We sell garden furniture through DIY stores and need a low-priced table for the patio range.
It is a round, glass-topped dining table for four, with a hole in the middle for a parasol that stands in its own weighted base.

1. Volume is 50,000 a year. Factory cost, carton included, should stay under 30 euros.
2. Each of four diners needs at least 600 mm of table edge. The top stands 700 to 750 mm high, to suit ordinary chairs. Nothing, feet included, may spread beyond 1,000 mm across.
3. Knees need room: between 350 and 600 mm above the floor, nothing may stand within 150 mm of the edge, all the way round.
4. It carries 500 N spread over the top. It also takes 250 N pressed down anywhere on the edge without tipping. Nothing may bend for good or break at 1.5 times either load.
5. A 100 N sideways push at the edge must not loosen or bend anything.
6. Parasol poles of 32 to 38 mm must pass through. The table may let them lean no more than 1 in 10, and they must not touch the glass. The parasol's base takes the wind. Without a parasol the hole is closed, and opened again without tools.
7. It stays outdoors all season, from -20 to 60 C, in sun and rain. Rain must run off by itself, and no rust may show for three summers.
8. A broken top must not leave large sharp pieces.
9. On a flat floor, the gap under any foot is 2 mm at most.
10. It weighs no more than 15 kg and packs in a carton of 1,000 x 1,000 x 200 mm.
11. One buyer puts it together with two small hand tools from the carton, tightening no more than 15 fasteners.

**Design reasoning**

**What the edge load does to the layout**

Four settings of 600 mm need a top of at least 764 mm. I take 900 mm, which gives each diner 707 mm and leaves room for feet inside the 1,000 mm limit.

The hard case is 250 N on the edge midway between two legs. At 12.8 kg the table weighs 126 N. To resist tipping, straight legs would have to stand at least 423 mm from the axis, well inside the knee room, which starts at 300 mm. Moved in to 288 mm, where a 24 mm tube just clears the knee room, they would let the table tip at about 104 N. A central pedestal would stand where the parasol goes.

So each leg is bent. An arm runs in under the top, an upright drops at 232 mm, and below knee height the tube slopes out to a foot that touches the floor 432 mm from the axis. The line between two feet is then 305 mm out and the edge 145 mm beyond it. Tipping takes 126 x 305 / 145 = 265 N, but 249 N if the glass is 0.5 mm thin, as patterned glass may be.

**A frame that lies flat**

A welded frame would be about 700 mm high and cannot enter a 200 mm carton. The legs are therefore loose and each lies in one plane. Two closed tube loops tie them, at 327 and 609 mm above the floor.

The spread load puts 125 N on each foot, 100 mm further out than the point where the glass rests on the arm. That turns the leg with 12.5 Nm. Two bolts 282 mm apart answer it with 44 N each; with one loop, the joint at the rim would have to help.

**Leg tube**

Steel tube is the cheap choice for a part made 200,000 times a year. I use S235, 24 x 1.5 mm. A 250 N hand above a leg acts 218 mm outside the upright: 54.5 Nm. At the bolt holes the section modulus is 373 mm³, so the stress is 146 MPa, or 219 MPa at 1.5 times the load, 7% under yield, so the order must set a least wall. A 1 mm wall would reach 306 MPa there and yield.

All three bends have a 75 mm radius, so one bending die serves. The holes are drilled in a jig after bending.

**Joining arm to rim**

A plain hole for an M6 screw gives 0.25 mm of play each way, while I expect legs, loops and rim to scatter by about 1.5 mm. So each arm's end is pressed to a flat, 37 mm wide and 3 mm thick, and screwed to a steel clamp plate through a slot that allows 2.75 mm each way. The wide flat also resists sideways lean, which a screw through a round tube would do poorly.

At the flat's root, 250 N x 29 mm = 7.25 Nm gives 131 MPa, counting the folded double wall as solid.

The plate lies under a bead inside the rim. A nylon socket hooks over the bead's lip from above, and two tapping screws pinch the bead between them. A key in a notch stops the top from turning on its legs. This is done at the factory, so the buyer only slides in the arm and drives one screw into a clinch nut. The nut's 8.7 mm hole is masked from the powder; two coats of 0.08 mm would close it to 8.54 mm.

**Glass and rim**

Toughened glass breaks into small pieces. Laminated glass would also hold together, but needs a second sheet and an interlayer, which the price does not allow. The disc is 886 mm across and 5 mm thick, rippled below.

With 250 N on the edge between legs, the glass overhangs its rests by 208 mm: 52 Nm over a 750 mm wide section, 4.5 mm thick in the ripples, or about 21 MPa on average.

A bare edge is where toughened glass is most easily shattered, so a rim surrounds it. Roll-formed steel strip has one thickness and rusts first at cut edges such as the notches. An aluminium extrusion gives a 1.5 mm wall, a 4 mm seat behind the cushion, the bead and the lip in one section. It is rolled soft, butt welded, sized, aged, notched and coated.

The glass has 3 mm of room to the seat. Over 40 K, rim and glass differ by only 0.25 mm in radius.

A sponge strip lies between flange and glass. Eight sprung PP retainers hang on the lip and push the glass up against it, as do four rubber bumpers on the arms.

**Loops and tube crossings**

Each loop is two identical U bends of 20 x 1.2 mm steel tube, welded in the middle of two sides. All four Us share one bending set-up and drill jig.

Where loop meets leg, two round tubes would touch at a point and chafe their coat. A nylon piece sits between them, with a spigot that props the loop's far wall. At 3 Nm the bolt pulls an estimated 1.7 kN; over the leg's seat of about 130 mm² that is 13 MPa. The spigot's tip has only 33 mm² and would see 52 MPa if the loop's wall took no share, so that share must be worked out, and the tip enlarged if need be, before its creep is tested. The upper pieces have wings that find the leg during assembly. The lower ones are plain.

**Steering the parasol**

A polyethylene ring lines the glass hole, with a bore of 47 mm narrowing to 45.5 mm. Two L-shaped wires welded to the lower loop leave a 65 mm square. A 32 mm pole pushed into its corner leans 31 mm over 392 mm, about 1 in 13. A plug closes the ring by friction.

**Bought parts**

Glass, sponge strip, bumpers, foot plugs, nut caps and all fasteners are standard goods or cut to order. The levelling feet are made to order in nylon, with a 4 mm bore that drains the leg; a plain steel stem would close it and could rust.

**Putting it together**

Factory: the rim lies face down and takes cushion, glass, retainers, sockets and clamp plates. Clinch nuts, foot plugs with their levelling feet, and bumpers go into the legs, and the nylon pieces into the loops.

Buyer: with the top upside down, slide in the four arms and start their screws. Add the upper loop, then the lower, with eight bolts left loose. Tighten the bolts, then the arm screws. Push on the nut caps, turn the table over, and press in ring and plug. A foot that hangs free is screwed out by hand until it stands.

**Check against the brief**

1. Cost: not costed; to be priced against 30 euros, carton included. Steel tube, one leg, one U bend and catalogue parts serve it.
2. Size: met. 707 mm each (600 asked), 720 mm high (700 to 750), 903 mm across the feet (1,000).
3. Knee room: met. Between 350 and 600 mm the uprights are nearest, 206 mm in from the edge (150 asked).
4. Loads: tipping missed by 1 N with the thinnest glass, so the feet must stand further out. Strength to be tested: the steel stays below yield at 1.5 times the load if the pressed flat acts as solid (loose leaves would see 262 MPa at the plain load and need a spot weld), but the glass figure is an average and its peaks at the bumpers need a load test. So does a foot that is screwed out. It stands on its sole's inner edge, 7 mm off the stem's axis: 260 N x 7 mm = 1.8 Nm, which bends the bored stem to about 36 MPa, or 54 MPa at 1.5 times the load, and damp nylon may yield at that. The sole must be domed, to bring the load nearer the axis.
5. Sideways push: to be tested. I estimate 18 Nm a leg; the grip of the screws in nylon is unproven.
6. Parasol: met. 45.5 mm bore for 38 mm poles, 1 in 13 (1 in 10 allowed), the ring covers the glass edge, and the plug lifts out by hand.
7. Weather: run-off missed, the rest to be tested. Rain leaves through a 23 mm gap in the cushion and over the bead's lip. On a patio that falls the other way it stands on the glass, so the strip needs more gaps. With only the narrow gaps round the socket keys, some water could stand in the gutter behind the lip. So the bead has twelve open notches too, one in each stretch between sockets and retainers. They are 6 mm wide, too narrow for a socket's key to enter by mistake. Loops and feet have drain holes. Three summers without rust aren't shown: the tubes are bare inside and the nut's hole is masked, so both need protection.
8. Breakage: met by toughened glass.
9. Feet: met. With all four legs at their limits I estimate a gap of 2.5 mm, which plain plugs would leave 0.5 mm too wide. All four feet therefore screw out by hand. At 4 mm out, 12 of the stem's 16 mm are still in the thread. They are dearer than plain plugs, and taller, so the legs are cut to suit.
10. Mass and carton: met. 12.8 kg of 15; top, two layers of legs and two loops stack to about 145 mm of 200.
11. Assembly: missed. Twelve fasteners, a 4 mm key and a 10 mm spanner are within the limits, but the buyer can overtighten the eight bolts and dent the legs without knowing it.

Weak spots, of which I accept only the last two:
- The leg has no sleeve at its bolts and is estimated to dent at 1.8 kN, close above the bolt's pull, so the leaflet must warn against more than 3 Nm there. A buyer can't measure that, so before release the whole joint, with leg, nylon and loop, must be made to stand the hardest pull the key allows, and be tested at it. How hard that pull is, and what carries it past the nylon and through the loop, is still to be worked out.
- The ripples thin the glass to 4.5 mm in places, which the load test must show to be enough.
- The flange laps the glass by only 5 mm.
- The plug's 0.2 mm grip may creep away; it then still lies in its ring.

Not yet in the model that follows, and holding up its release:
- protection of the legs, nylon pieces and loops against overtightening
- feet further out with domed soles, welded flats, more cushion gaps, rust protection

design.py (build123d, millimetres) builds the pieces and their assembly, and ends with product, the parts list, where each made piece names the folder of its shop programs. Its other words: bodies: what moves as one, the first standing still; joins: how the copies of a body hold; joints: a tree, each at 0 in the pose drawn; loose: taken away before the rest moves; flexible: thin and springy; order: each copy with the way it comes from, and how far; show: about six seconds of the product at work; bends: pressed aside as the other moves; carries: the load of its use; yearly: how many are made in a year; spec: the ratings, loads, sizes and flows of such a product.

FILE: design.py
"""Round patio table: a rippled glass top in a rim, on four bent tube legs tied by two braces."""
from math import cos, pi, radians, sin, sqrt, tan
from random import Random

from build123d import *


HEIGHT = 720
TOP_R = 450
LEG_ANGLES = (0, 90, 180, 270)
DRAFT = 1  # of the mouldings
WALL = 2  # of the mouldings
SLIT = 2  # in their springy sleeves and skirts

RIM_H = 30
RIM_FLANGE = 12
RIM_EDGE_R = 4
RIM_WALL = 1.5
SEAT_WALL, SEAT_H = 4, 6.5  # the wall is thicker behind the cushion, which centres the glass
BEAD, BEAD_T = 5, 2  # a ledge inside the wall, measured from the outside of the rim
LIP_W, LIP_H = 1.3, 2.5  # stands on the bead's edge
NOTCH_W, NOTCH_R = 10, 2  # in the bead, at each leg
DRAINS, DRAIN_FROM, DRAIN_W = 12, 15, 6  # open notches between sockets and retainers, too narrow for a socket's key
WALL_R = TOP_R - RIM_WALL
SEAT_R = TOP_R - SEAT_WALL
BEAD_R = TOP_R - BEAD
LIP_R = BEAD_R + LIP_W
LIP_TOP = BEAD_T + LIP_H  # above the bead's underside

# Glass and its cushion
GLASS_D = 886  # passes the bead with 2 a side
GLASS_T = 5
GLASS_HOLE = 50
RIPPLE_PITCH, RIPPLE_DEPTH = 15, 0.5
CUSHION_W, CUSHION_H = 7, 5
CUSHION_TOP, CUSHION_SIDE, CUSHION_SQUEEZE = 3, 2, 0.8
CUSHION_GAP = 3  # degrees between the strip's ends, where rain drains
GLASS_TOP = HEIGHT - RIM_WALL - CUSHION_TOP + CUSHION_SQUEEZE
GLASS_Z = GLASS_TOP - GLASS_T

# Legs
LEG_D = 24
LEG_WALL = 1.5
LEG_BEND_R = 75
UPRIGHT_R = 232
FOOT_R = 440
KNEE_Z = 272  # where the upright's line meets the slope's
SLOPE, FOOT_LEAN = 51, 5  # from the vertical
BUMPER_AT = 332
BUMPER_GAP = 3  # between arm and glass
ARM_Z = GLASS_Z - BUMPER_GAP - LEG_D / 2
ARM_END = 442
FLAT_L = 21  # the arm's end is pressed flat
FLAT_T = 2 * LEG_WALL
FLAT_W = pi * (LEG_D - LEG_WALL) / 2 + LEG_WALL
FLAT_RUN_OUT = 1.2 * LEG_D
BEAD_Z = ARM_Z - FLAT_T / 2  # the flat and the rim's bead lie side by side on the clamp plate

# Braces and umbrella guide
BRACE_D = 20
BRACE_WALL = 1.2
BRACE_BEND_R = 80
BRACE_DRAIN = 4  # underneath
LOWER_Z, UPPER_Z = 327, 609
WEB = 3  # of saddle and spacer, between the tubes
CORNER_R = UPRIGHT_R - LEG_D / 2 - WEB - BRACE_D / 2
BRACE_STRAIGHT = (CORNER_R - BRACE_BEND_R) * sqrt(2)
BRACE_HALF = BRACE_STRAIGHT / 2 + BRACE_BEND_R
WIRE_D = 5
WIRE_BEND_R = 7.5
GUIDE = 70  # between the wires' centres
SPACER_D = 15
SADDLE_H, SADDLE_WALL, SADDLE_WRAP = 16, 2.5, 10
SPIGOT_D, SPIGOT_HOLE = 9.9, 10  # of saddle and spacer, a push fit in the coated brace
BORE_DRAFT = 0.6  # of their bolt hole

# Fasteners: ISO 7380 bolts and arm screws, ISO 7089 washers, ISO 10511 lock nuts, clinch nuts, pan head tapping screws.
# A brace bolt takes 3 Nm, which clamps with about 1.7 kN; an arm screw bears on solid steel and takes 5 Nm.
BOLT_D = 6
BOLT_L, BOLT_HOLE = 60, 6.5
WASHER_D, WASHER_T = 12, 1.6
NUT_AF, NUT_H, NUT_HEX_H = 10, 7, 5.2
ARM_SCREW_L, ARM_SCREW_AT, CLINCH_HOLE = 12, 433, 8.7
SCREW_D, SCREW_L, SCREW_PILOT, SCREW_HOLE = 4.2, 13, 3.3, 4.6
CAP_H = 12
CAP_AF, CAP_WALL = 9.7, 1.1  # the smallest M6 nut is 9.78 across its flats

# Sockets, clamp plates and retainers
CLIP_PLAY = 0.3  # to the rim's wall and bead
HOOK = 2  # reaches so far down behind the lip
SOCKET_W, SOCKET_L, SOCKET_CORNER_R = 59, 25, 2
SOCKET_H = GLASS_Z - BEAD_Z - HOOK - 0.5  # it clears the glass while it is lifted over the lip
MOUTH_W, HEEL, BOSS_D = 39, 6, 9
SCREW_SPOTS = [(-10.5, side * 24.5) for side in (1, -1)]  # x from the rim's wall
PLATE_W, PLATE_T = 62, 2.5
ADJUST = 2.5  # each way, in the plate's slot: takes up the scatter of braces, legs and rim
RETAINER_W, RETAINER_L, RETAINER_T = 24, 10, 1.6
RETAINER_PRELOAD = 0.5
RETAINER_ANGLES = [leg + step for leg in LEG_ANGLES for step in (22.5, 67.5)]

# Bumpers
BUMPER_D = 14
BUMPER_STEM, BUMPER_STEM_L, BUMPER_BARB, BUMPER_SQUEEZE = 6, 6, 0.5, 0.8

# Foot plugs, and the levelling feet that screw out of them
FOOT_H, FOOT_EDGE_R = 12, 4  # from the leg's end to the sole, with the foot screwed home
FOOT_FLANGE, FOOT_SHANK_D, FOOT_DRAIN = 2, 18.6, 4
FOOT_THREAD, FOOT_STEM_L = 10, 16
FOOT_GRIPS, FOOT_GRIP_R = 12, 1  # flutes for the fingers
FIN_HEIGHTS, FIN_T, FIN_OVERSIZE = (4, 8, 12), 0.8, 0.08  # as fitted: free, the fins are 1 larger than the bore

# Umbrella ring and its plug
RING_D, RING_T = 64, 2.5
RING_BORE, RING_BORE_DRAFT = 47, 2.5  # for umbrella poles of 32 to 38
RING_SLEEVE, RING_PLAY, RING_BEAD, RING_BEAD_AT, RING_FINGERS = 15, 0.2, 0.8, 8, 12
PLUG_D, PLUG_T = 50, 1.6
PLUG_SKIRT, PLUG_PLAY, PLUG_FINGERS = 12, 0.1, 4

ON_FACE = (Align.CENTER, Align.CENTER, Align.MIN)
UNDER_FACE = (Align.CENTER, Align.CENTER, Align.MAX)


def rim_section():
    """x outward from the table's axis, y up from the rim's top."""
    tip, bead = TOP_R - RIM_FLANGE, BEAD_Z - HEIGHT
    with BuildSketch() as section:
        Polygon((tip, 0), (tip, -RIM_WALL), (SEAT_R, -RIM_WALL), (SEAT_R, -SEAT_H), (WALL_R, RIM_WALL - SEAT_WALL - SEAT_H),
                (WALL_R, bead + BEAD_T), (LIP_R, bead + BEAD_T), (LIP_R, bead + LIP_TOP), (BEAD_R, bead + LIP_TOP), (BEAD_R, bead),
                (WALL_R, bead), (WALL_R, -RIM_H), (TOP_R, -RIM_H), (TOP_R, 0), align=None)
        for corner, radius in (((TOP_R, 0), RIM_EDGE_R), ((tip, 0), 1), ((TOP_R, -RIM_H), 0.7), ((WALL_R, -RIM_H), 0.7),
                               ((BEAD_R, bead + LIP_TOP), 0.4), ((BEAD_R, bead), 0.4)):
            fillet(section.vertices().sort_by_distance(corner)[0], radius)
    return section.sketch


def make_rim():
    # The hoop is the top's frame: the legs are clamped to its bead. Its dressed butt weld is drawn as unbroken metal
    with BuildPart() as rim:
        with BuildSketch(Plane.XZ):
            add(rim_section())
        revolve(axis=Axis.Z)
        with BuildSketch(Plane.XY.offset(BEAD_Z - HEIGHT)):
            with PolarLocations(WALL_R - CLIP_PLAY, len(LEG_ANGLES)):
                RectangleRounded(NOTCH_W, NOTCH_W, NOTCH_R, align=(Align.MAX, Align.CENTER))
            with PolarLocations(WALL_R - CLIP_PLAY, DRAINS, start_angle=DRAIN_FROM):
                RectangleRounded(NOTCH_W, DRAIN_W, NOTCH_R, align=(Align.MAX, Align.CENTER))
        extrude(amount=LIP_TOP, mode=Mode.SUBTRACT)
    return rim.part


def make_cushion():
    # An L strip of sponge in the rim's corner keeps the glass off the metal and takes up its thickness
    tip, side = SEAT_R - CUSHION_W, SEAT_R - CUSHION_SIDE
    with BuildPart() as cushion:
        with BuildSketch(Plane.XZ):
            Polygon((tip, 0), (tip, -CUSHION_TOP), (side, -CUSHION_TOP), (side, -CUSHION_H), (SEAT_R, -CUSHION_H), (SEAT_R, 0), align=None)
        revolve(axis=Axis.Z, revolution_arc=360 - CUSHION_GAP)
    return cushion.part


def make_glass():
    waves = Random(1)
    grid = range(-TOP_R - 2 * RIPPLE_PITCH, TOP_R + 3 * RIPPLE_PITCH, RIPPLE_PITCH)
    rows = [Edge.make_spline([(x, y, RIPPLE_DEPTH * waves.uniform(0.3, 1)) for x in grid], parameters=list(grid)) for y in grid]
    ripples = Shell.make_loft([Wire([row]) for row in rows]).face()
    border = TOP_R - RIM_FLANGE
    with BuildPart() as glass:
        extrude(ripples, amount=2 * GLASS_T, dir=(0, 0, 1))
        Cylinder(border + 1, GLASS_T * 2, mode=Mode.INTERSECT)
        with BuildSketch():  # a plain border under the rim
            Circle(GLASS_D / 2)
            Circle(border, mode=Mode.SUBTRACT)
        extrude(amount=GLASS_T)
        Hole(GLASS_HOLE / 2)
    return glass.part


def leg_corners():
    """The leg's centre line, from the arm's end to the foot plug; x outward from the upright, z from the floor."""
    lean, slope = radians(FOOT_LEAN), radians(SLOPE)
    sole = Vector(FOOT_R - UPRIGHT_R, 0, (LEG_D / 2 - FOOT_EDGE_R) * sin(lean) + FOOT_EDGE_R * (1 - cos(lean)))
    up = Vector(-sin(lean), 0, cos(lean))
    shin = (sole.X * cos(slope) - (KNEE_Z - sole.Z) * sin(slope)) / sin(lean - slope)
    return [Vector(ARM_END - UPRIGHT_R, 0, ARM_Z), Vector(0, 0, ARM_Z), Vector(0, 0, KNEE_Z), sole + up * shin, sole + up * FOOT_H]


def make_leg():
    tip, *corners = leg_corners()
    flat_root = Plane(tip, x_dir=(0, 1, 0), z_dir=(1, 0, 0)).offset(-FLAT_L)
    tube_end = flat_root.offset(-FLAT_RUN_OUT)
    with BuildPart() as leg:
        with BuildLine() as path:
            FilletPolyline(tube_end.origin, *corners, radius=LEG_BEND_R)
        with BuildSketch(tube_end):
            Circle(LEG_D / 2)
            Circle(LEG_D / 2 - LEG_WALL, mode=Mode.SUBTRACT)
        sweep(path=path.line)
        with BuildSketch(flat_root):
            SlotOverall(FLAT_W, FLAT_T)
        extrude(amount=FLAT_L)
        for inset, mode in ((0, Mode.ADD), (LEG_WALL, Mode.SUBTRACT)):  # from flat to round, outside and inside
            with BuildSketch(flat_root):
                SlotOverall(FLAT_W - 2 * inset, max(FLAT_T - 2 * inset, 0.05))
            with BuildSketch(tube_end):
                Circle(LEG_D / 2 - inset)
            loft(mode=mode)
        with Locations(Plane.YZ), Locations((0, LOWER_Z), (0, UPPER_Z)):
            Cylinder(BOLT_HOLE / 2, 2 * LEG_D, mode=Mode.SUBTRACT)
        with Locations((ARM_SCREW_AT - UPRIGHT_R, 0, ARM_Z)):
            Cylinder(CLINCH_HOLE / 2, LEG_D, mode=Mode.SUBTRACT)
        with Locations((BUMPER_AT - UPRIGHT_R, 0, ARM_Z)):
            Cylinder(BUMPER_STEM / 2, LEG_D, align=ON_FACE, mode=Mode.SUBTRACT)
    return leg.part


def make_brace():
    # Two of these U bends, butt welded and dressed, make a loop with its corners on the diagonals
    corners = [(0, -BRACE_HALF), (BRACE_HALF, -BRACE_HALF), (BRACE_HALF, BRACE_HALF), (0, BRACE_HALF)]
    with BuildPart() as brace:
        with BuildLine() as path:
            FilletPolyline(*corners, radius=BRACE_BEND_R)
        with BuildSketch(Plane.YZ), Locations((-BRACE_HALF, 0)):
            Circle(BRACE_D / 2)
            Circle(BRACE_D / 2 - BRACE_WALL, mode=Mode.SUBTRACT)
        sweep(path=path.line)
        with PolarLocations(CORNER_R, 2, start_angle=-45, angular_range=180), Locations(Rot(0, 90, 0)):
            Cylinder(BOLT_HOLE / 2, 2 * BRACE_D, mode=Mode.SUBTRACT)
            Cylinder(SPIGOT_HOLE / 2, BRACE_D, align=ON_FACE, mode=Mode.SUBTRACT)
        with Locations((BRACE_HALF, 0)):
            Cylinder(BRACE_DRAIN / 2, BRACE_D, align=UNDER_FACE, mode=Mode.SUBTRACT)
    return brace.part


def wire_corners():
    """From the inside of the brace, past the pole, and across to the other wire."""
    return [Vector(BRACE_D / 2 - BRACE_HALF, -GUIDE / 2), Vector(GUIDE / 2, -GUIDE / 2), Vector(GUIDE / 2, (GUIDE - WIRE_D) / 2)]


def make_guide_wire():
    corners = wire_corners()
    with BuildPart() as wire:
        with BuildLine() as path:
            FilletPolyline(*corners, radius=WIRE_BEND_R)
        with BuildSketch(Plane(corners[0], z_dir=(1, 0, 0))):
            Circle(WIRE_D / 2)
        sweep(path=path.line)
    return wire.part


def brace_corner(radius):
    """The brace's outside or its bore, below a saddle or spacer."""
    with BuildPart() as corner:
        with Locations((0, 0, -(WEB + BRACE_D) / 2 - BRACE_BEND_R)):
            Torus(BRACE_BEND_R, radius, rotation=(90, 0, 0))
    return corner.part


def bolt_bore():
    """Through a saddle or spacer, widening toward the leg."""
    with BuildPart() as bore:
        with BuildSketch(Plane.XY.offset(-BRACE_D - WEB / 2)):
            Circle(BOLT_HOLE / 2)
        extrude(amount=BRACE_D + 2 * WEB, taper=-BORE_DRAFT)
    return bore.part


def seated(blank):
    """Gives a saddle or spacer its seats: the leg above, along y, the brace's corner below, and the bolt along z."""
    with BuildPart() as spigot:  # plugs into the brace, and props its far wall against the nut
        with BuildSketch():
            Circle(SPIGOT_D / 2)
        extrude(amount=-BRACE_D - WEB, taper=DRAFT)
        with Locations((0, 0, -BRACE_D / 2)):
            tip = Box(BRACE_D, BRACE_D, BRACE_D, align=UNDER_FACE, mode=Mode.PRIVATE)
        add(tip - brace_corner(BRACE_D / 2 - BRACE_WALL), mode=Mode.SUBTRACT)
    with BuildPart() as piece:
        add(blank)
        add(brace_corner(BRACE_D / 2), mode=Mode.SUBTRACT)
        add(spigot.part)
        with Locations((0, 0, (WEB + LEG_D) / 2)):
            Cylinder(LEG_D / 2, 2 * SADDLE_H, rotation=(90, 0, 0), mode=Mode.SUBTRACT)
        add(bolt_bore(), mode=Mode.SUBTRACT)
    return piece.part


def make_spacer():
    with BuildPart() as spacer:
        with BuildSketch():
            Circle(SPACER_D / 2)
        extrude(amount=SPACER_D / 2, both=True, taper=DRAFT)
    return seated(spacer.part)


def make_saddle():
    """A spacer with two wings that cradle the leg."""
    wing_tips = Plane.XY.offset(WEB / 2 + SADDLE_WRAP)
    with BuildPart() as saddle:
        with Locations((0, 0, (WEB + LEG_D) / 2)):
            Cylinder(LEG_D / 2 + SADDLE_WALL, 2 * SADDLE_H, rotation=(90, 0, 0))
        with BuildSketch(wing_tips):
            Rectangle(2 * LEG_D, SADDLE_H)
        extrude(amount=-LEG_D, taper=DRAFT, mode=Mode.INTERSECT)
        with BuildSketch(wing_tips):
            Circle(SPACER_D / 2)
        extrude(amount=-LEG_D, taper=DRAFT)
    return seated(saddle.part)


def socket_outline(width):
    """Of socket and clamp plate: x from the rim's wall, which the nose follows."""
    with BuildSketch() as outline:
        Rectangle(SOCKET_L, width, align=(Align.MAX, Align.CENTER))
        with Locations((-WALL_R, 0)):
            Circle(WALL_R - CLIP_PLAY, mode=Mode.INTERSECT)
        fillet(outline.vertices().filter_by(lambda corner: abs(corner.Y) > 1), SOCKET_CORNER_R)
    return outline.sketch


def make_socket():
    # A hood over the arm's end. It hooks behind the rim's lip and is keyed in its notch. It touches the clamp plate
    # only with its heels, so the two screws pinch the bead between socket and plate
    bead, lip, heel = BEAD_R - WALL_R, LIP_R - WALL_R, HEEL - SOCKET_L
    ear = (SOCKET_W - MOUTH_W) / 2
    with BuildPart() as socket:
        with BuildSketch(Plane.XY.offset(SOCKET_H)):
            add(socket_outline(SOCKET_W))
        extrude(amount=-SOCKET_H, taper=DRAFT / 2)
        with BuildSketch():
            Rectangle(2 * SOCKET_L, MOUTH_W, align=(Align.MAX, Align.CENTER))
            with Locations((-WALL_R, 0)):
                Circle(BEAD_R, mode=Mode.INTERSECT)
            with Locations(*[(WALL - SOCKET_L, y) for _, y in SCREW_SPOTS]):
                RectangleRounded(SOCKET_L - 3 * WALL, ear - 2 * WALL, WALL / 4, align=(Align.MIN, Align.CENTER))
        extrude(amount=SOCKET_H - WALL, taper=DRAFT / 2, mode=Mode.SUBTRACT)
        with BuildSketch(Plane.XY.offset(SOCKET_H)), Locations(*SCREW_SPOTS):
            Circle(BOSS_D / 2)
        extrude(amount=-SOCKET_H, taper=DRAFT / 2)
        with BuildSketch(), Locations(*SCREW_SPOTS):
            Circle(SCREW_PILOT / 2)
        extrude(amount=SOCKET_H, taper=DRAFT / 2, mode=Mode.SUBTRACT)
        with BuildSketch(Plane.XZ):
            Polygon((0, 0), (0, LIP_TOP - HOOK), (lip + CLIP_PLAY, LIP_TOP - HOOK), (lip + 0.1, LIP_TOP), (bead - CLIP_PLAY, LIP_TOP),
                    (bead - CLIP_PLAY - 0.1, CLIP_PLAY), (heel, CLIP_PLAY), (heel, 0), align=None)
        revolve(axis=Axis((-WALL_R, 0, 0), (0, 0, 1)), mode=Mode.SUBTRACT)
        with BuildSketch(Plane.XY.offset(LIP_TOP)):  # the key
            with Locations((-2 * CLIP_PLAY, 0)):
                RectangleRounded(NOTCH_W, NOTCH_W - CLIP_PLAY, NOTCH_R, align=(Align.MAX, Align.CENTER))
            with Locations((-WALL_R, 0)):
                Circle(BEAD_R + 0.1, mode=Mode.SUBTRACT)
        extrude(amount=CLIP_PLAY - LIP_TOP, taper=DRAFT)
    return socket.part


def make_clamp_plate():
    # Its nose carries the rim's bead, and the arm's flat is screwed down on it through the slot
    with BuildPart() as plate:
        with BuildSketch():
            add(socket_outline(PLATE_W))
            with Locations(*SCREW_SPOTS):
                Circle(SCREW_HOLE / 2, mode=Mode.SUBTRACT)
            with Locations((ARM_SCREW_AT - WALL_R, 0)):
                SlotCenterToCenter(2 * ADJUST, BOLT_HOLE, mode=Mode.SUBTRACT)
        extrude(amount=PLATE_T)
    return plate.part


def make_retainer():
    # It hangs on the rim's lip by a hook, with its foot against the wall, and its C spring presses the glass up.
    t, lip, back = RETAINER_T, LIP_R - WALL_R, BEAD_R - WALL_R - CLIP_PLAY
    top, foot, toe = GLASS_Z - BEAD_Z + RETAINER_PRELOAD, -HOOK - CLIP_PLAY, -0.1
    spring_r = (top - LIP_TOP) / 2
    with BuildPart() as retainer:
        with BuildSketch() as section:  # x from the rim's wall, y from the bead's underside
            with Locations((-RETAINER_L, LIP_TOP + spring_r)):
                Circle(spring_r)
                Circle(spring_r - t, mode=Mode.SUBTRACT)
                Rectangle(top, 2 * top, align=(Align.MIN, Align.CENTER), mode=Mode.SUBTRACT)
            with Locations((-RETAINER_L, top)):
                Rectangle(2 * t, t, align=(Align.MIN, Align.MAX))
            Polygon((-RETAINER_L, LIP_TOP), (back - t, LIP_TOP), (back - t, foot - t), (toe, foot - t), (toe, foot), (back, foot),
                    (back, LIP_TOP), (lip, LIP_TOP), (lip, LIP_TOP - HOOK), (lip + 0.5, LIP_TOP - HOOK), (lip + t, LIP_TOP),
                    (lip + t, LIP_TOP + t), (-RETAINER_L, LIP_TOP + t), align=None)
            for corner, radius in (((back - t, foot - t), t), ((lip + t, LIP_TOP + t), t / 2), ((back, foot), t / 4),
                                   ((back - t, LIP_TOP), t / 2), ((2 * t - RETAINER_L, top), t / 2)):
                fillet(section.vertices().sort_by_distance(corner)[0], radius)
        extrude(amount=RETAINER_W / 2, taper=DRAFT / 2)
        mirror(about=Plane.XY)
    return retainer.part


def slits(length, fingers):
    # Slits down from z = 0 part a sleeve or skirt into springy fingers
    with BuildPart() as star:
        with BuildSketch(), PolarLocations(RING_BORE / 2, fingers):
            Rectangle(RING_D - RING_BORE, SLIT)
        extrude(amount=-length, taper=-DRAFT)
    return star.part


def make_foot_plug():
    # The tube's end lies on z = 0. Fins on the shank press on the bore, and the levelling foot screws in from below
    shank, crest = FOOT_SHANK_D / 2, LEG_D / 2 - LEG_WALL + FIN_OVERSIZE / 2
    with BuildPart() as plug:
        Cylinder(LEG_D / 2, FOOT_FLANGE, align=UNDER_FACE)
        Cylinder(shank, max(FIN_HEIGHTS) + 2, align=ON_FACE)
        with Locations(*[(0, 0, z) for z in FIN_HEIGHTS]):
            Cylinder(crest, FIN_T)
        Hole(FOOT_THREAD / 2)
    return plug.part


def make_levelling_foot():
    # The plug's flange lies on z = 0. The leg drains through the stem and the sole
    with BuildPart() as foot:
        Cylinder(LEG_D / 2, FOOT_H - FOOT_FLANGE, align=UNDER_FACE)
        fillet(foot.edges().sort_by(Axis.Z)[0], FOOT_EDGE_R)
        with PolarLocations(LEG_D / 2, FOOT_GRIPS):
            Cylinder(FOOT_GRIP_R, 2 * LEG_D, mode=Mode.SUBTRACT)
        Cylinder(FOOT_THREAD / 2, FOOT_STEM_L, align=ON_FACE)
        Hole(FOOT_DRAIN / 2)
    return foot.part


def make_bumper():
    # A rubber button on the arm. Its barbed stem snaps into the tube
    stem, neck, head = BUMPER_STEM / 2, LEG_WALL + 0.5, BUMPER_GAP + BUMPER_SQUEEZE
    with BuildPart() as bumper:
        with BuildSketch(Plane.XZ) as section:
            Polygon((0, head), (0, -BUMPER_STEM_L), (stem - 1, -BUMPER_STEM_L), (stem + BUMPER_BARB, -neck - 0.5), (stem + BUMPER_BARB, -neck),
                    (stem, -neck), (stem, 0), (BUMPER_D / 2, 0), (BUMPER_D / 2 - 1, head), align=None)
            fillet(section.vertices().sort_by_distance((BUMPER_D / 2, head))[0], 1)
        revolve(axis=Axis.Z)
    return bumper.part

def make_nut_cap():
    # A thin dome on a hexagon skirt, which stretches over the nut's flats
    with BuildPart() as cap:
        for wall, mode in ((CAP_WALL, Mode.ADD), (0, Mode.SUBTRACT)):
            radius = CAP_AF / 2 + wall
            with BuildSketch():
                RegularPolygon(radius, 6, major_radius=False)
            extrude(amount=NUT_HEX_H + wall, mode=mode)
            with BuildSketch(Plane.XZ) as dome:
                Rectangle(radius - 0.1, CAP_H - CAP_WALL + wall, align=Align.MIN)
                fillet(dome.vertices().sort_by_distance((radius, CAP_H))[0], 3 + wall)
            revolve(axis=Axis.Z, mode=mode)
    return cap.part


def ring_section():
    sleeve, tip = GLASS_HOLE / 2 - RING_PLAY, RING_BORE / 2 - (RING_T + RING_SLEEVE) * tan(radians(RING_BORE_DRAFT))
    with BuildSketch() as section:
        Polygon((RING_BORE / 2, RING_T), (tip, -RING_SLEEVE), (sleeve - RING_BEAD / 2, -RING_SLEEVE),
                (GLASS_HOLE / 2 + RING_BEAD, -RING_BEAD_AT), (sleeve, 2 * RIPPLE_DEPTH - GLASS_T), (sleeve, 0),
                (RING_D / 2, 0), (RING_D / 2 - RING_T * tan(radians(DRAFT)), RING_T), align=None)
        fillet(section.vertices().sort_by_distance((RING_D / 2, RING_T))[0], 1.5)
    return section.sketch


def make_umbrella_ring():
    # The flange lies on the glass. The sleeve is slit into fingers, whose beads snap under the glass
    with BuildPart() as ring:
        with BuildSketch(Plane.XZ):
            add(ring_section())
        revolve(axis=Axis.Z)
        add(slits(RING_SLEEVE, RING_FINGERS), mode=Mode.SUBTRACT)
    return ring.part

def make_centre_plug():
    # The flange lies on the ring. The slit skirt has less draft than the ring's bore, so its tip sticks there by friction
    root, taper = RING_BORE / 2 - PLUG_PLAY, PLUG_SKIRT * tan(radians(DRAFT))
    with BuildPart() as plug:
        with BuildSketch(Plane.XZ) as section:
            Polygon((0, PLUG_T), (0, 0), (root - PLUG_T, 0), (root - PLUG_T + taper, -PLUG_SKIRT), (root - taper, -PLUG_SKIRT),
                    (root, 0), (PLUG_D / 2, 0), (PLUG_D / 2 - 0.05, PLUG_T), align=None)
            for corner in ((PLUG_D / 2, PLUG_T), (root, -PLUG_SKIRT)):
                fillet(section.vertices().sort_by_distance(corner)[0], PLUG_T / 2)
        revolve(axis=Axis.Z)
        add(slits(PLUG_SKIRT, PLUG_FINGERS), mode=Mode.SUBTRACT)
    return plug.part


def make_bolt(length=BOLT_L):
    head_r, crown_r, head_h, key = 5.25, 2.5, 3.3, 4
    with BuildPart() as bolt:
        with BuildSketch(Plane.XZ):
            with BuildLine():
                Polyline((crown_r, head_h), (0, head_h), (0, -length), (BOLT_D / 2, -length), (BOLT_D / 2, 0), (head_r, 0), (head_r, 0.5))
                RadiusArc((head_r, 0.5), (crown_r, head_h), -BOLT_D)
            make_face()
        revolve(axis=Axis.Z)
        with BuildSketch(Plane.XY.offset(head_h)):
            RegularPolygon(key / 2, 6, major_radius=False)
        extrude(amount=-key / 2, mode=Mode.SUBTRACT)
    return bolt.part


def make_arm_screw():
    return make_bolt(ARM_SCREW_L)


def make_clinch_nut():
    body_r, body_h, shank_h = 5.5, 4, 0.9
    with BuildPart() as nut:
        Cylinder(body_r, body_h, align=ON_FACE)
        Cylinder(CLINCH_HOLE / 2, shank_h, align=UNDER_FACE)
        Hole(BOLT_D / 2)
    return nut.part


def make_washer():
    with BuildPart() as washer:
        Cylinder(WASHER_D / 2, WASHER_T, align=ON_FACE)
        Hole(BOLT_D / 2 + 0.2)
    return washer.part


def make_nut():
    flats, corners, bevel = NUT_AF / 2, 5.75, 0.6
    with BuildPart() as nut:
        with BuildSketch(Plane.XZ):
            Polygon((BOLT_D / 2, NUT_H), (BOLT_D / 2, 0), (flats, 0), (corners, bevel), (corners, NUT_HEX_H - bevel),
                    (flats, NUT_HEX_H), (flats - 0.3, NUT_HEX_H), (flats - 1, NUT_H), align=None)
        revolve(axis=Axis.Z)
        with BuildSketch():
            RegularPolygon(flats, 6, major_radius=False)
        extrude(amount=NUT_H, mode=Mode.INTERSECT)
    return nut.part


def make_screw():
    head_r, head_h, point = 4, 3.5, 3.4
    with BuildPart() as screw:
        with BuildSketch(Plane.XZ) as section:
            Polygon((0, head_h), (0, -SCREW_L), (0.4, -SCREW_L), (SCREW_D / 2, point - SCREW_L), (SCREW_D / 2, 0),
                    (head_r, 0), (head_r, head_h), align=None)
            fillet(section.vertices().sort_by_distance((head_r, head_h))[0], 1.5)
        revolve(axis=Axis.Z)
    return screw.part


if __name__ == "__main__":
    leg, brace, wire, saddle, spacer = make_leg(), make_brace(), make_guide_wire(), make_saddle(), make_spacer()
    socket, retainer, foot_plug, bumper, nut_cap = make_socket(), make_retainer(), make_foot_plug(), make_bumper(), make_nut_cap()
    bolt, washer, nut, screw = make_bolt(), make_washer(), make_nut(), make_screw()
    plate, arm_screw, clinch_nut = make_clamp_plate(), make_arm_screw(), make_clinch_nut()
    levelling_foot = make_levelling_foot()
    legs = [Rot(0, 0, angle) for angle in LEG_ANGLES]
    plates = [at * Pos(WALL_R, 0, BEAD_Z - PLATE_T) for at in legs]
    under_arms = [at * Pos(ARM_SCREW_AT - WALL_R, 0) * Rot(180, 0, 0) for at in plates]
    # Each bolt's axis: z outward from the middle of the table, y up
    upper, lower = ([at * Plane.YZ.location * Pos(0, z) for at in legs] for z in (UPPER_Z, LOWER_Z))
    outside, between = UPRIGHT_R + LEG_D / 2, UPRIGHT_R - (LEG_D + WEB) / 2
    # The inner washer bridges the hollow of the brace's corner
    nut_seat = CORNER_R - BRACE_BEND_R + sqrt((BRACE_BEND_R - BRACE_D / 2) ** 2 - (WASHER_D / 2) ** 2) - WASHER_T
    assembly = Compound(children=[
        Pos(0, 0, HEIGHT) * make_rim(),  # Rim-1
        Pos(0, 0, HEIGHT - RIM_WALL) * Rot(0, 0, 45) * make_cushion(),  # Cushion-1
        Pos(0, 0, GLASS_Z) * make_glass(),  # Glass-1
        *[Rot(0, 0, angle) * Pos(WALL_R, 0, BEAD_Z) * Rot(90, 0, 0) * retainer for angle in RETAINER_ANGLES],  # Retainer
        *[at * Pos(WALL_R, 0, BEAD_Z) * socket for at in legs],  # Socket
        *[at * plate for at in plates],  # Clamp plate
        *[at * Pos(spot) * Rot(180, 0, 0) * screw for spot in SCREW_SPOTS for at in plates],  # Screw
        *[at * Pos(UPRIGHT_R, 0, 0) * leg for at in legs],  # Leg
        *[at * Pos(UPRIGHT_R, 0, 0) * Pos(leg_corners()[-1]) * Rot(0, -FOOT_LEAN, 0) * foot_plug for at in legs],  # Foot plug
        *[at * Pos(UPRIGHT_R, 0, 0) * Pos(leg_corners()[-1]) * Rot(0, -FOOT_LEAN, 0) * Pos(0, 0, -FOOT_FLANGE) * levelling_foot for at in legs],  # Levelling foot
        *[at * Pos(BUMPER_AT, 0, ARM_Z + LEG_D / 2) * bumper for at in legs],  # Bumper
        *[at * Pos(ARM_SCREW_AT, 0, BEAD_Z + FLAT_T) * clinch_nut for at in legs],  # Clinch nut
        *[at * washer for at in under_arms],  # Arm washer
        *[at * Pos(0, 0, WASHER_T) * arm_screw for at in under_arms],  # Arm screw
        *[Pos(0, 0, z) * Rot(0, 0, angle) * brace for z in (UPPER_Z, LOWER_Z) for angle in (45, 225)],  # Brace
        *[Pos(0, 0, LOWER_Z) * Rot(0, 0, angle) * wire for angle in (45, 225)],  # Guide wire
        *[at * Pos(0, 0, between) * saddle for at in upper],  # Saddle
        *[at * Pos(0, 0, between) * spacer for at in lower],  # Spacer
        *[at * Pos(0, 0, outside + WASHER_T) * bolt for at in upper + lower],  # Bolt
        *[at * Pos(0, 0, r) * washer for r in (outside, nut_seat) for at in upper + lower],  # Washer
        *[at * Pos(0, 0, nut_seat) * Rot(180, 0, 0) * nut for at in upper + lower],  # Nut
        *[at * Pos(0, 0, nut_seat) * Rot(180, 0, 0) * nut_cap for at in upper + lower],  # Nut cap
        Pos(0, 0, GLASS_TOP) * make_umbrella_ring(),  # Umbrella ring-1
        Pos(0, 0, GLASS_TOP + RING_T) * make_centre_plug(),  # Centre plug-1
    ])


def way(angle, out=1, up=0):
    """So far outward from the table's axis at that angle, and so far up."""
    return [round(out * cos(radians(angle)), 6), round(out * sin(radians(angle)), 6), up]


UP, DOWN = [0, 0, 1], [0, 0, -1]
LEGS = list(enumerate(LEG_ANGLES, 1))
BOLTS = list(enumerate(LEG_ANGLES * 2, 1))
RETAINERS = list(enumerate(RETAINER_ANGLES, 1))
PAINT = "#575753 paint"  # polyester powder
GREY, BLACK, CREAM = "#575753 plastic", "black plastic", "#dcd8c8 plastic"  # UV-stabilised grades

product = {
    "name": "Round glass patio table",
    "yearly": 50000,
    "pieces": {
        "Rim": {"folder": "rim", "material": "aluminium 6063-T6", "finish": PAINT},
        "Leg": {"folder": "leg", "material": "mild steel S235", "finish": PAINT},
        "Brace": {"folder": "brace", "material": "mild steel S235", "finish": PAINT},
        "Guide wire": {"folder": "guide_wire", "material": "structural steel S355", "finish": PAINT},
        "Socket": {"folder": "socket", "material": "PA6", "finish": GREY},
        "Clamp plate": {"folder": "clamp_plate", "material": "mild steel S235", "finish": PAINT},
        "Retainer": {"folder": "retainer", "material": "PP", "finish": GREY, "flexible": True},
        "Saddle": {"folder": "saddle", "material": "PA6", "finish": BLACK},
        "Spacer": {"folder": "spacer", "material": "PA6", "finish": BLACK},
        "Umbrella ring": {"folder": "umbrella_ring", "material": "LDPE", "finish": CREAM},
        "Centre plug": {"folder": "centre_plug", "material": "LDPE", "finish": CREAM, "flexible": True},
        "Foot plug": {"bought": f"ribbed tube end plug for tube dia. {LEG_D} x 1-2, with through thread M{FOOT_THREAD}",
                      "material": "PP", "finish": GREY, "grams": 3},
        "Levelling foot": {"bought": f"nylon levelling foot {LEG_D} x {FOOT_H - FOOT_FLANGE}, stem M{FOOT_THREAD}x{FOOT_STEM_L}, bored {FOOT_DRAIN}",
                           "material": "PA6", "finish": GREY, "grams": 6},
        "Nut cap": {"bought": f"push-on cap for hexagon nut M{BOLT_D}, {NUT_AF} across flats",
                    "material": "LDPE", "finish": GREY, "grams": 1, "flexible": True},
        "Bumper": {"bought": f"push-in rubber stem bumper {BUMPER_D} x {BUMPER_GAP + BUMPER_SQUEEZE}, for hole {BUMPER_STEM}",
                   "material": "rubber EPDM", "finish": "black rubber", "grams": 1},
        "Glass": {"bought": f"toughened rippled glass disc {GLASS_D} x {GLASS_T}, hole {GLASS_HOLE}",
                  "material": "glass", "finish": "clear", "grams": 7200},
        "Cushion": {"bought": f"self-adhesive EPDM sponge glazing strip, L {CUSHION_W} x {CUSHION_H}, cut to length",
                    "material": "foam", "finish": "black rubber", "grams": 15},
        "Bolt": {"bought": f"ISO7380 M{BOLT_D}x{BOLT_L}", "finish": "zinc steel"},
        "Washer": {"bought": f"ISO7089 M{BOLT_D}", "finish": "zinc steel"},
        "Nut": {"bought": f"ISO10511 M{BOLT_D}", "finish": "zinc steel"},
        "Arm screw": {"bought": f"ISO7380 M{BOLT_D}x{ARM_SCREW_L}", "finish": "zinc steel"},
        "Arm washer": {"bought": f"ISO7089 M{BOLT_D}", "finish": "zinc steel"},
        "Clinch nut": {"bought": f"CLINCH M{BOLT_D}", "finish": "zinc steel"},
        "Screw": {"bought": f"TAPPING {SCREW_D}x{SCREW_L}", "finish": "zinc steel"},
    },
    "bodies": {"table": ["Rim-1"], "plug": ["Centre plug-1"]},
    "joins": [
        ["Brace-1", "Brace-2", "weld"], ["Brace-3", "Brace-4", "weld"],
        ["Guide wire-1", "Brace-4", "weld"], ["Guide wire-2", "Brace-3", "weld"], ["Guide wire-1", "Guide wire-2", "weld"],
        ["Umbrella ring-1", "Glass-1", "snap"],
        *[[f"Retainer-{n}", "Rim-1", "snap"] for n, _ in RETAINERS],
        *[[f"Bumper-{n}", f"Leg-{n}", "snap"] for n, _ in LEGS],
        *[[f"{name}-{n}", f"Leg-{n}", "press"] for n, _ in LEGS for name in ("Foot plug", "Clinch nut")],
        *[[f"Levelling foot-{n}", f"Foot plug-{n}", "press"] for n, _ in LEGS],  # held by its thread
        *[[f"Nut cap-{n}", f"Nut-{n}", "press"] for n, _ in BOLTS],
    ],
    "joints": [{"name": "unplug", "type": "slide", "on": "table", "moves": "plug",
                "at": [0, 0, HEIGHT], "axis": UP, "range": [0, 80], "loose": True}],
    "bends": [["Centre plug-1", "Umbrella ring-1"]],
    # The table is built upside down, with screws and bolts left loose until all are in, and turned over before ring and plug
    "order": [
        {"group": "upper brace", "steps": [
            {"put": ["Brace-1"]}, {"put": ["Brace-2"], "from": way(225), "travel": 30},
            *[{"put": [f"Saddle-{n}"], "from": way(a), "travel": 30} for n, a in LEGS]]},
        {"group": "lower brace", "steps": [
            {"put": ["Brace-3"]}, {"put": ["Brace-4"], "from": way(225), "travel": 30},
            *[{"put": [f"Guide wire-{n}"], "from": UP, "travel": 30} for n in (1, 2)],
            *[{"put": [f"Spacer-{n}"], "from": way(a), "travel": 30} for n, a in LEGS]]},
        {"put": ["Rim-1"]},
        {"put": ["Cushion-1"], "from": DOWN, "travel": 40},  # fed in as a strip and stuck down along the rim
        {"put": ["Glass-1"], "from": DOWN, "travel": 40},
        *[{"put": [f"Retainer-{n}"], "from": way(a, -1), "travel": 30} for n, a in RETAINERS],
        *[step for n, a in LEGS for step in (
            {"put": [f"Socket-{n}"], "path": [[0, 0, HOOK + 0.1], way(a, -30), [0, 0, -40]]},
            {"put": [f"Clamp plate-{n}"], "from": DOWN, "travel": 30},
            {"put": [f"Screw-{n}", f"Screw-{n + len(LEGS)}"], "from": DOWN, "travel": 30})],
        *[step for n, a in LEGS for step in (
            {"group": f"leg {n}", "steps": [
                {"put": [f"Leg-{n}"]},
                {"put": [f"Clinch nut-{n}"], "from": UP, "travel": 15},
                {"put": [f"Foot plug-{n}"], "from": way(a, tan(radians(FOOT_LEAN)), -1), "travel": 30},
                {"put": [f"Levelling foot-{n}"], "from": way(a, tan(radians(FOOT_LEAN)), -1), "travel": 30},
                {"put": [f"Bumper-{n}"], "from": UP, "travel": 15}]},
            {"put": [f"@leg {n}"], "path": [way(a, -30), [0, 0, -60]]},
            *[{"put": [f"{name}-{n}"], "from": DOWN, "travel": 30} for name in ("Arm washer", "Arm screw")])],
        # The legs stand out in their slots while the braces go in, and the bolts draw them home
        {"put": ["@upper brace"], "from": DOWN, "travel": UPPER_Z + 20},
        {"put": ["@lower brace"], "from": DOWN, "travel": LOWER_Z + 20},
        *[{"put": [name], "from": way(a, side), "travel": travel} for n, a in BOLTS for name, side, travel in (
            (f"Washer-{n}", 1, 20), (f"Bolt-{n}", 1, BOLT_L + 10), (f"Washer-{n + len(BOLTS)}", -1, 20), (f"Nut-{n}", -1, 20))],
        *[{"put": [f"Nut cap-{n}"], "from": way(a, -1), "travel": 20} for n, a in BOLTS],
        {"put": ["Umbrella ring-1"], "from": UP, "travel": 30},
        {"put": ["Centre plug-1"], "from": UP, "travel": 30},
    ],
    "show": [{"move": {"unplug": 80}, "seconds": 3}, {"move": {"unplug": 0}, "seconds": 3}],
    "carries": [{"on": ["Glass-1"], "newtons": 500}],  # rated for 50 kg, spread
    "spec": {"size": [2 * TOP_R, 2 * TOP_R, HEIGHT], "grams": 12800,
             "loads": [{"on": "Rim-1", "newtons": 250, "way": DOWN, "at": [GLASS_D / 2, 0, HEIGHT]},  # a hand that leans over one leg
                       {"on": "Rim-1", "newtons": 100, "way": [0, 1, 0], "at": [GLASS_D / 2, 0, HEIGHT]}]},  # and one that twists the top
}
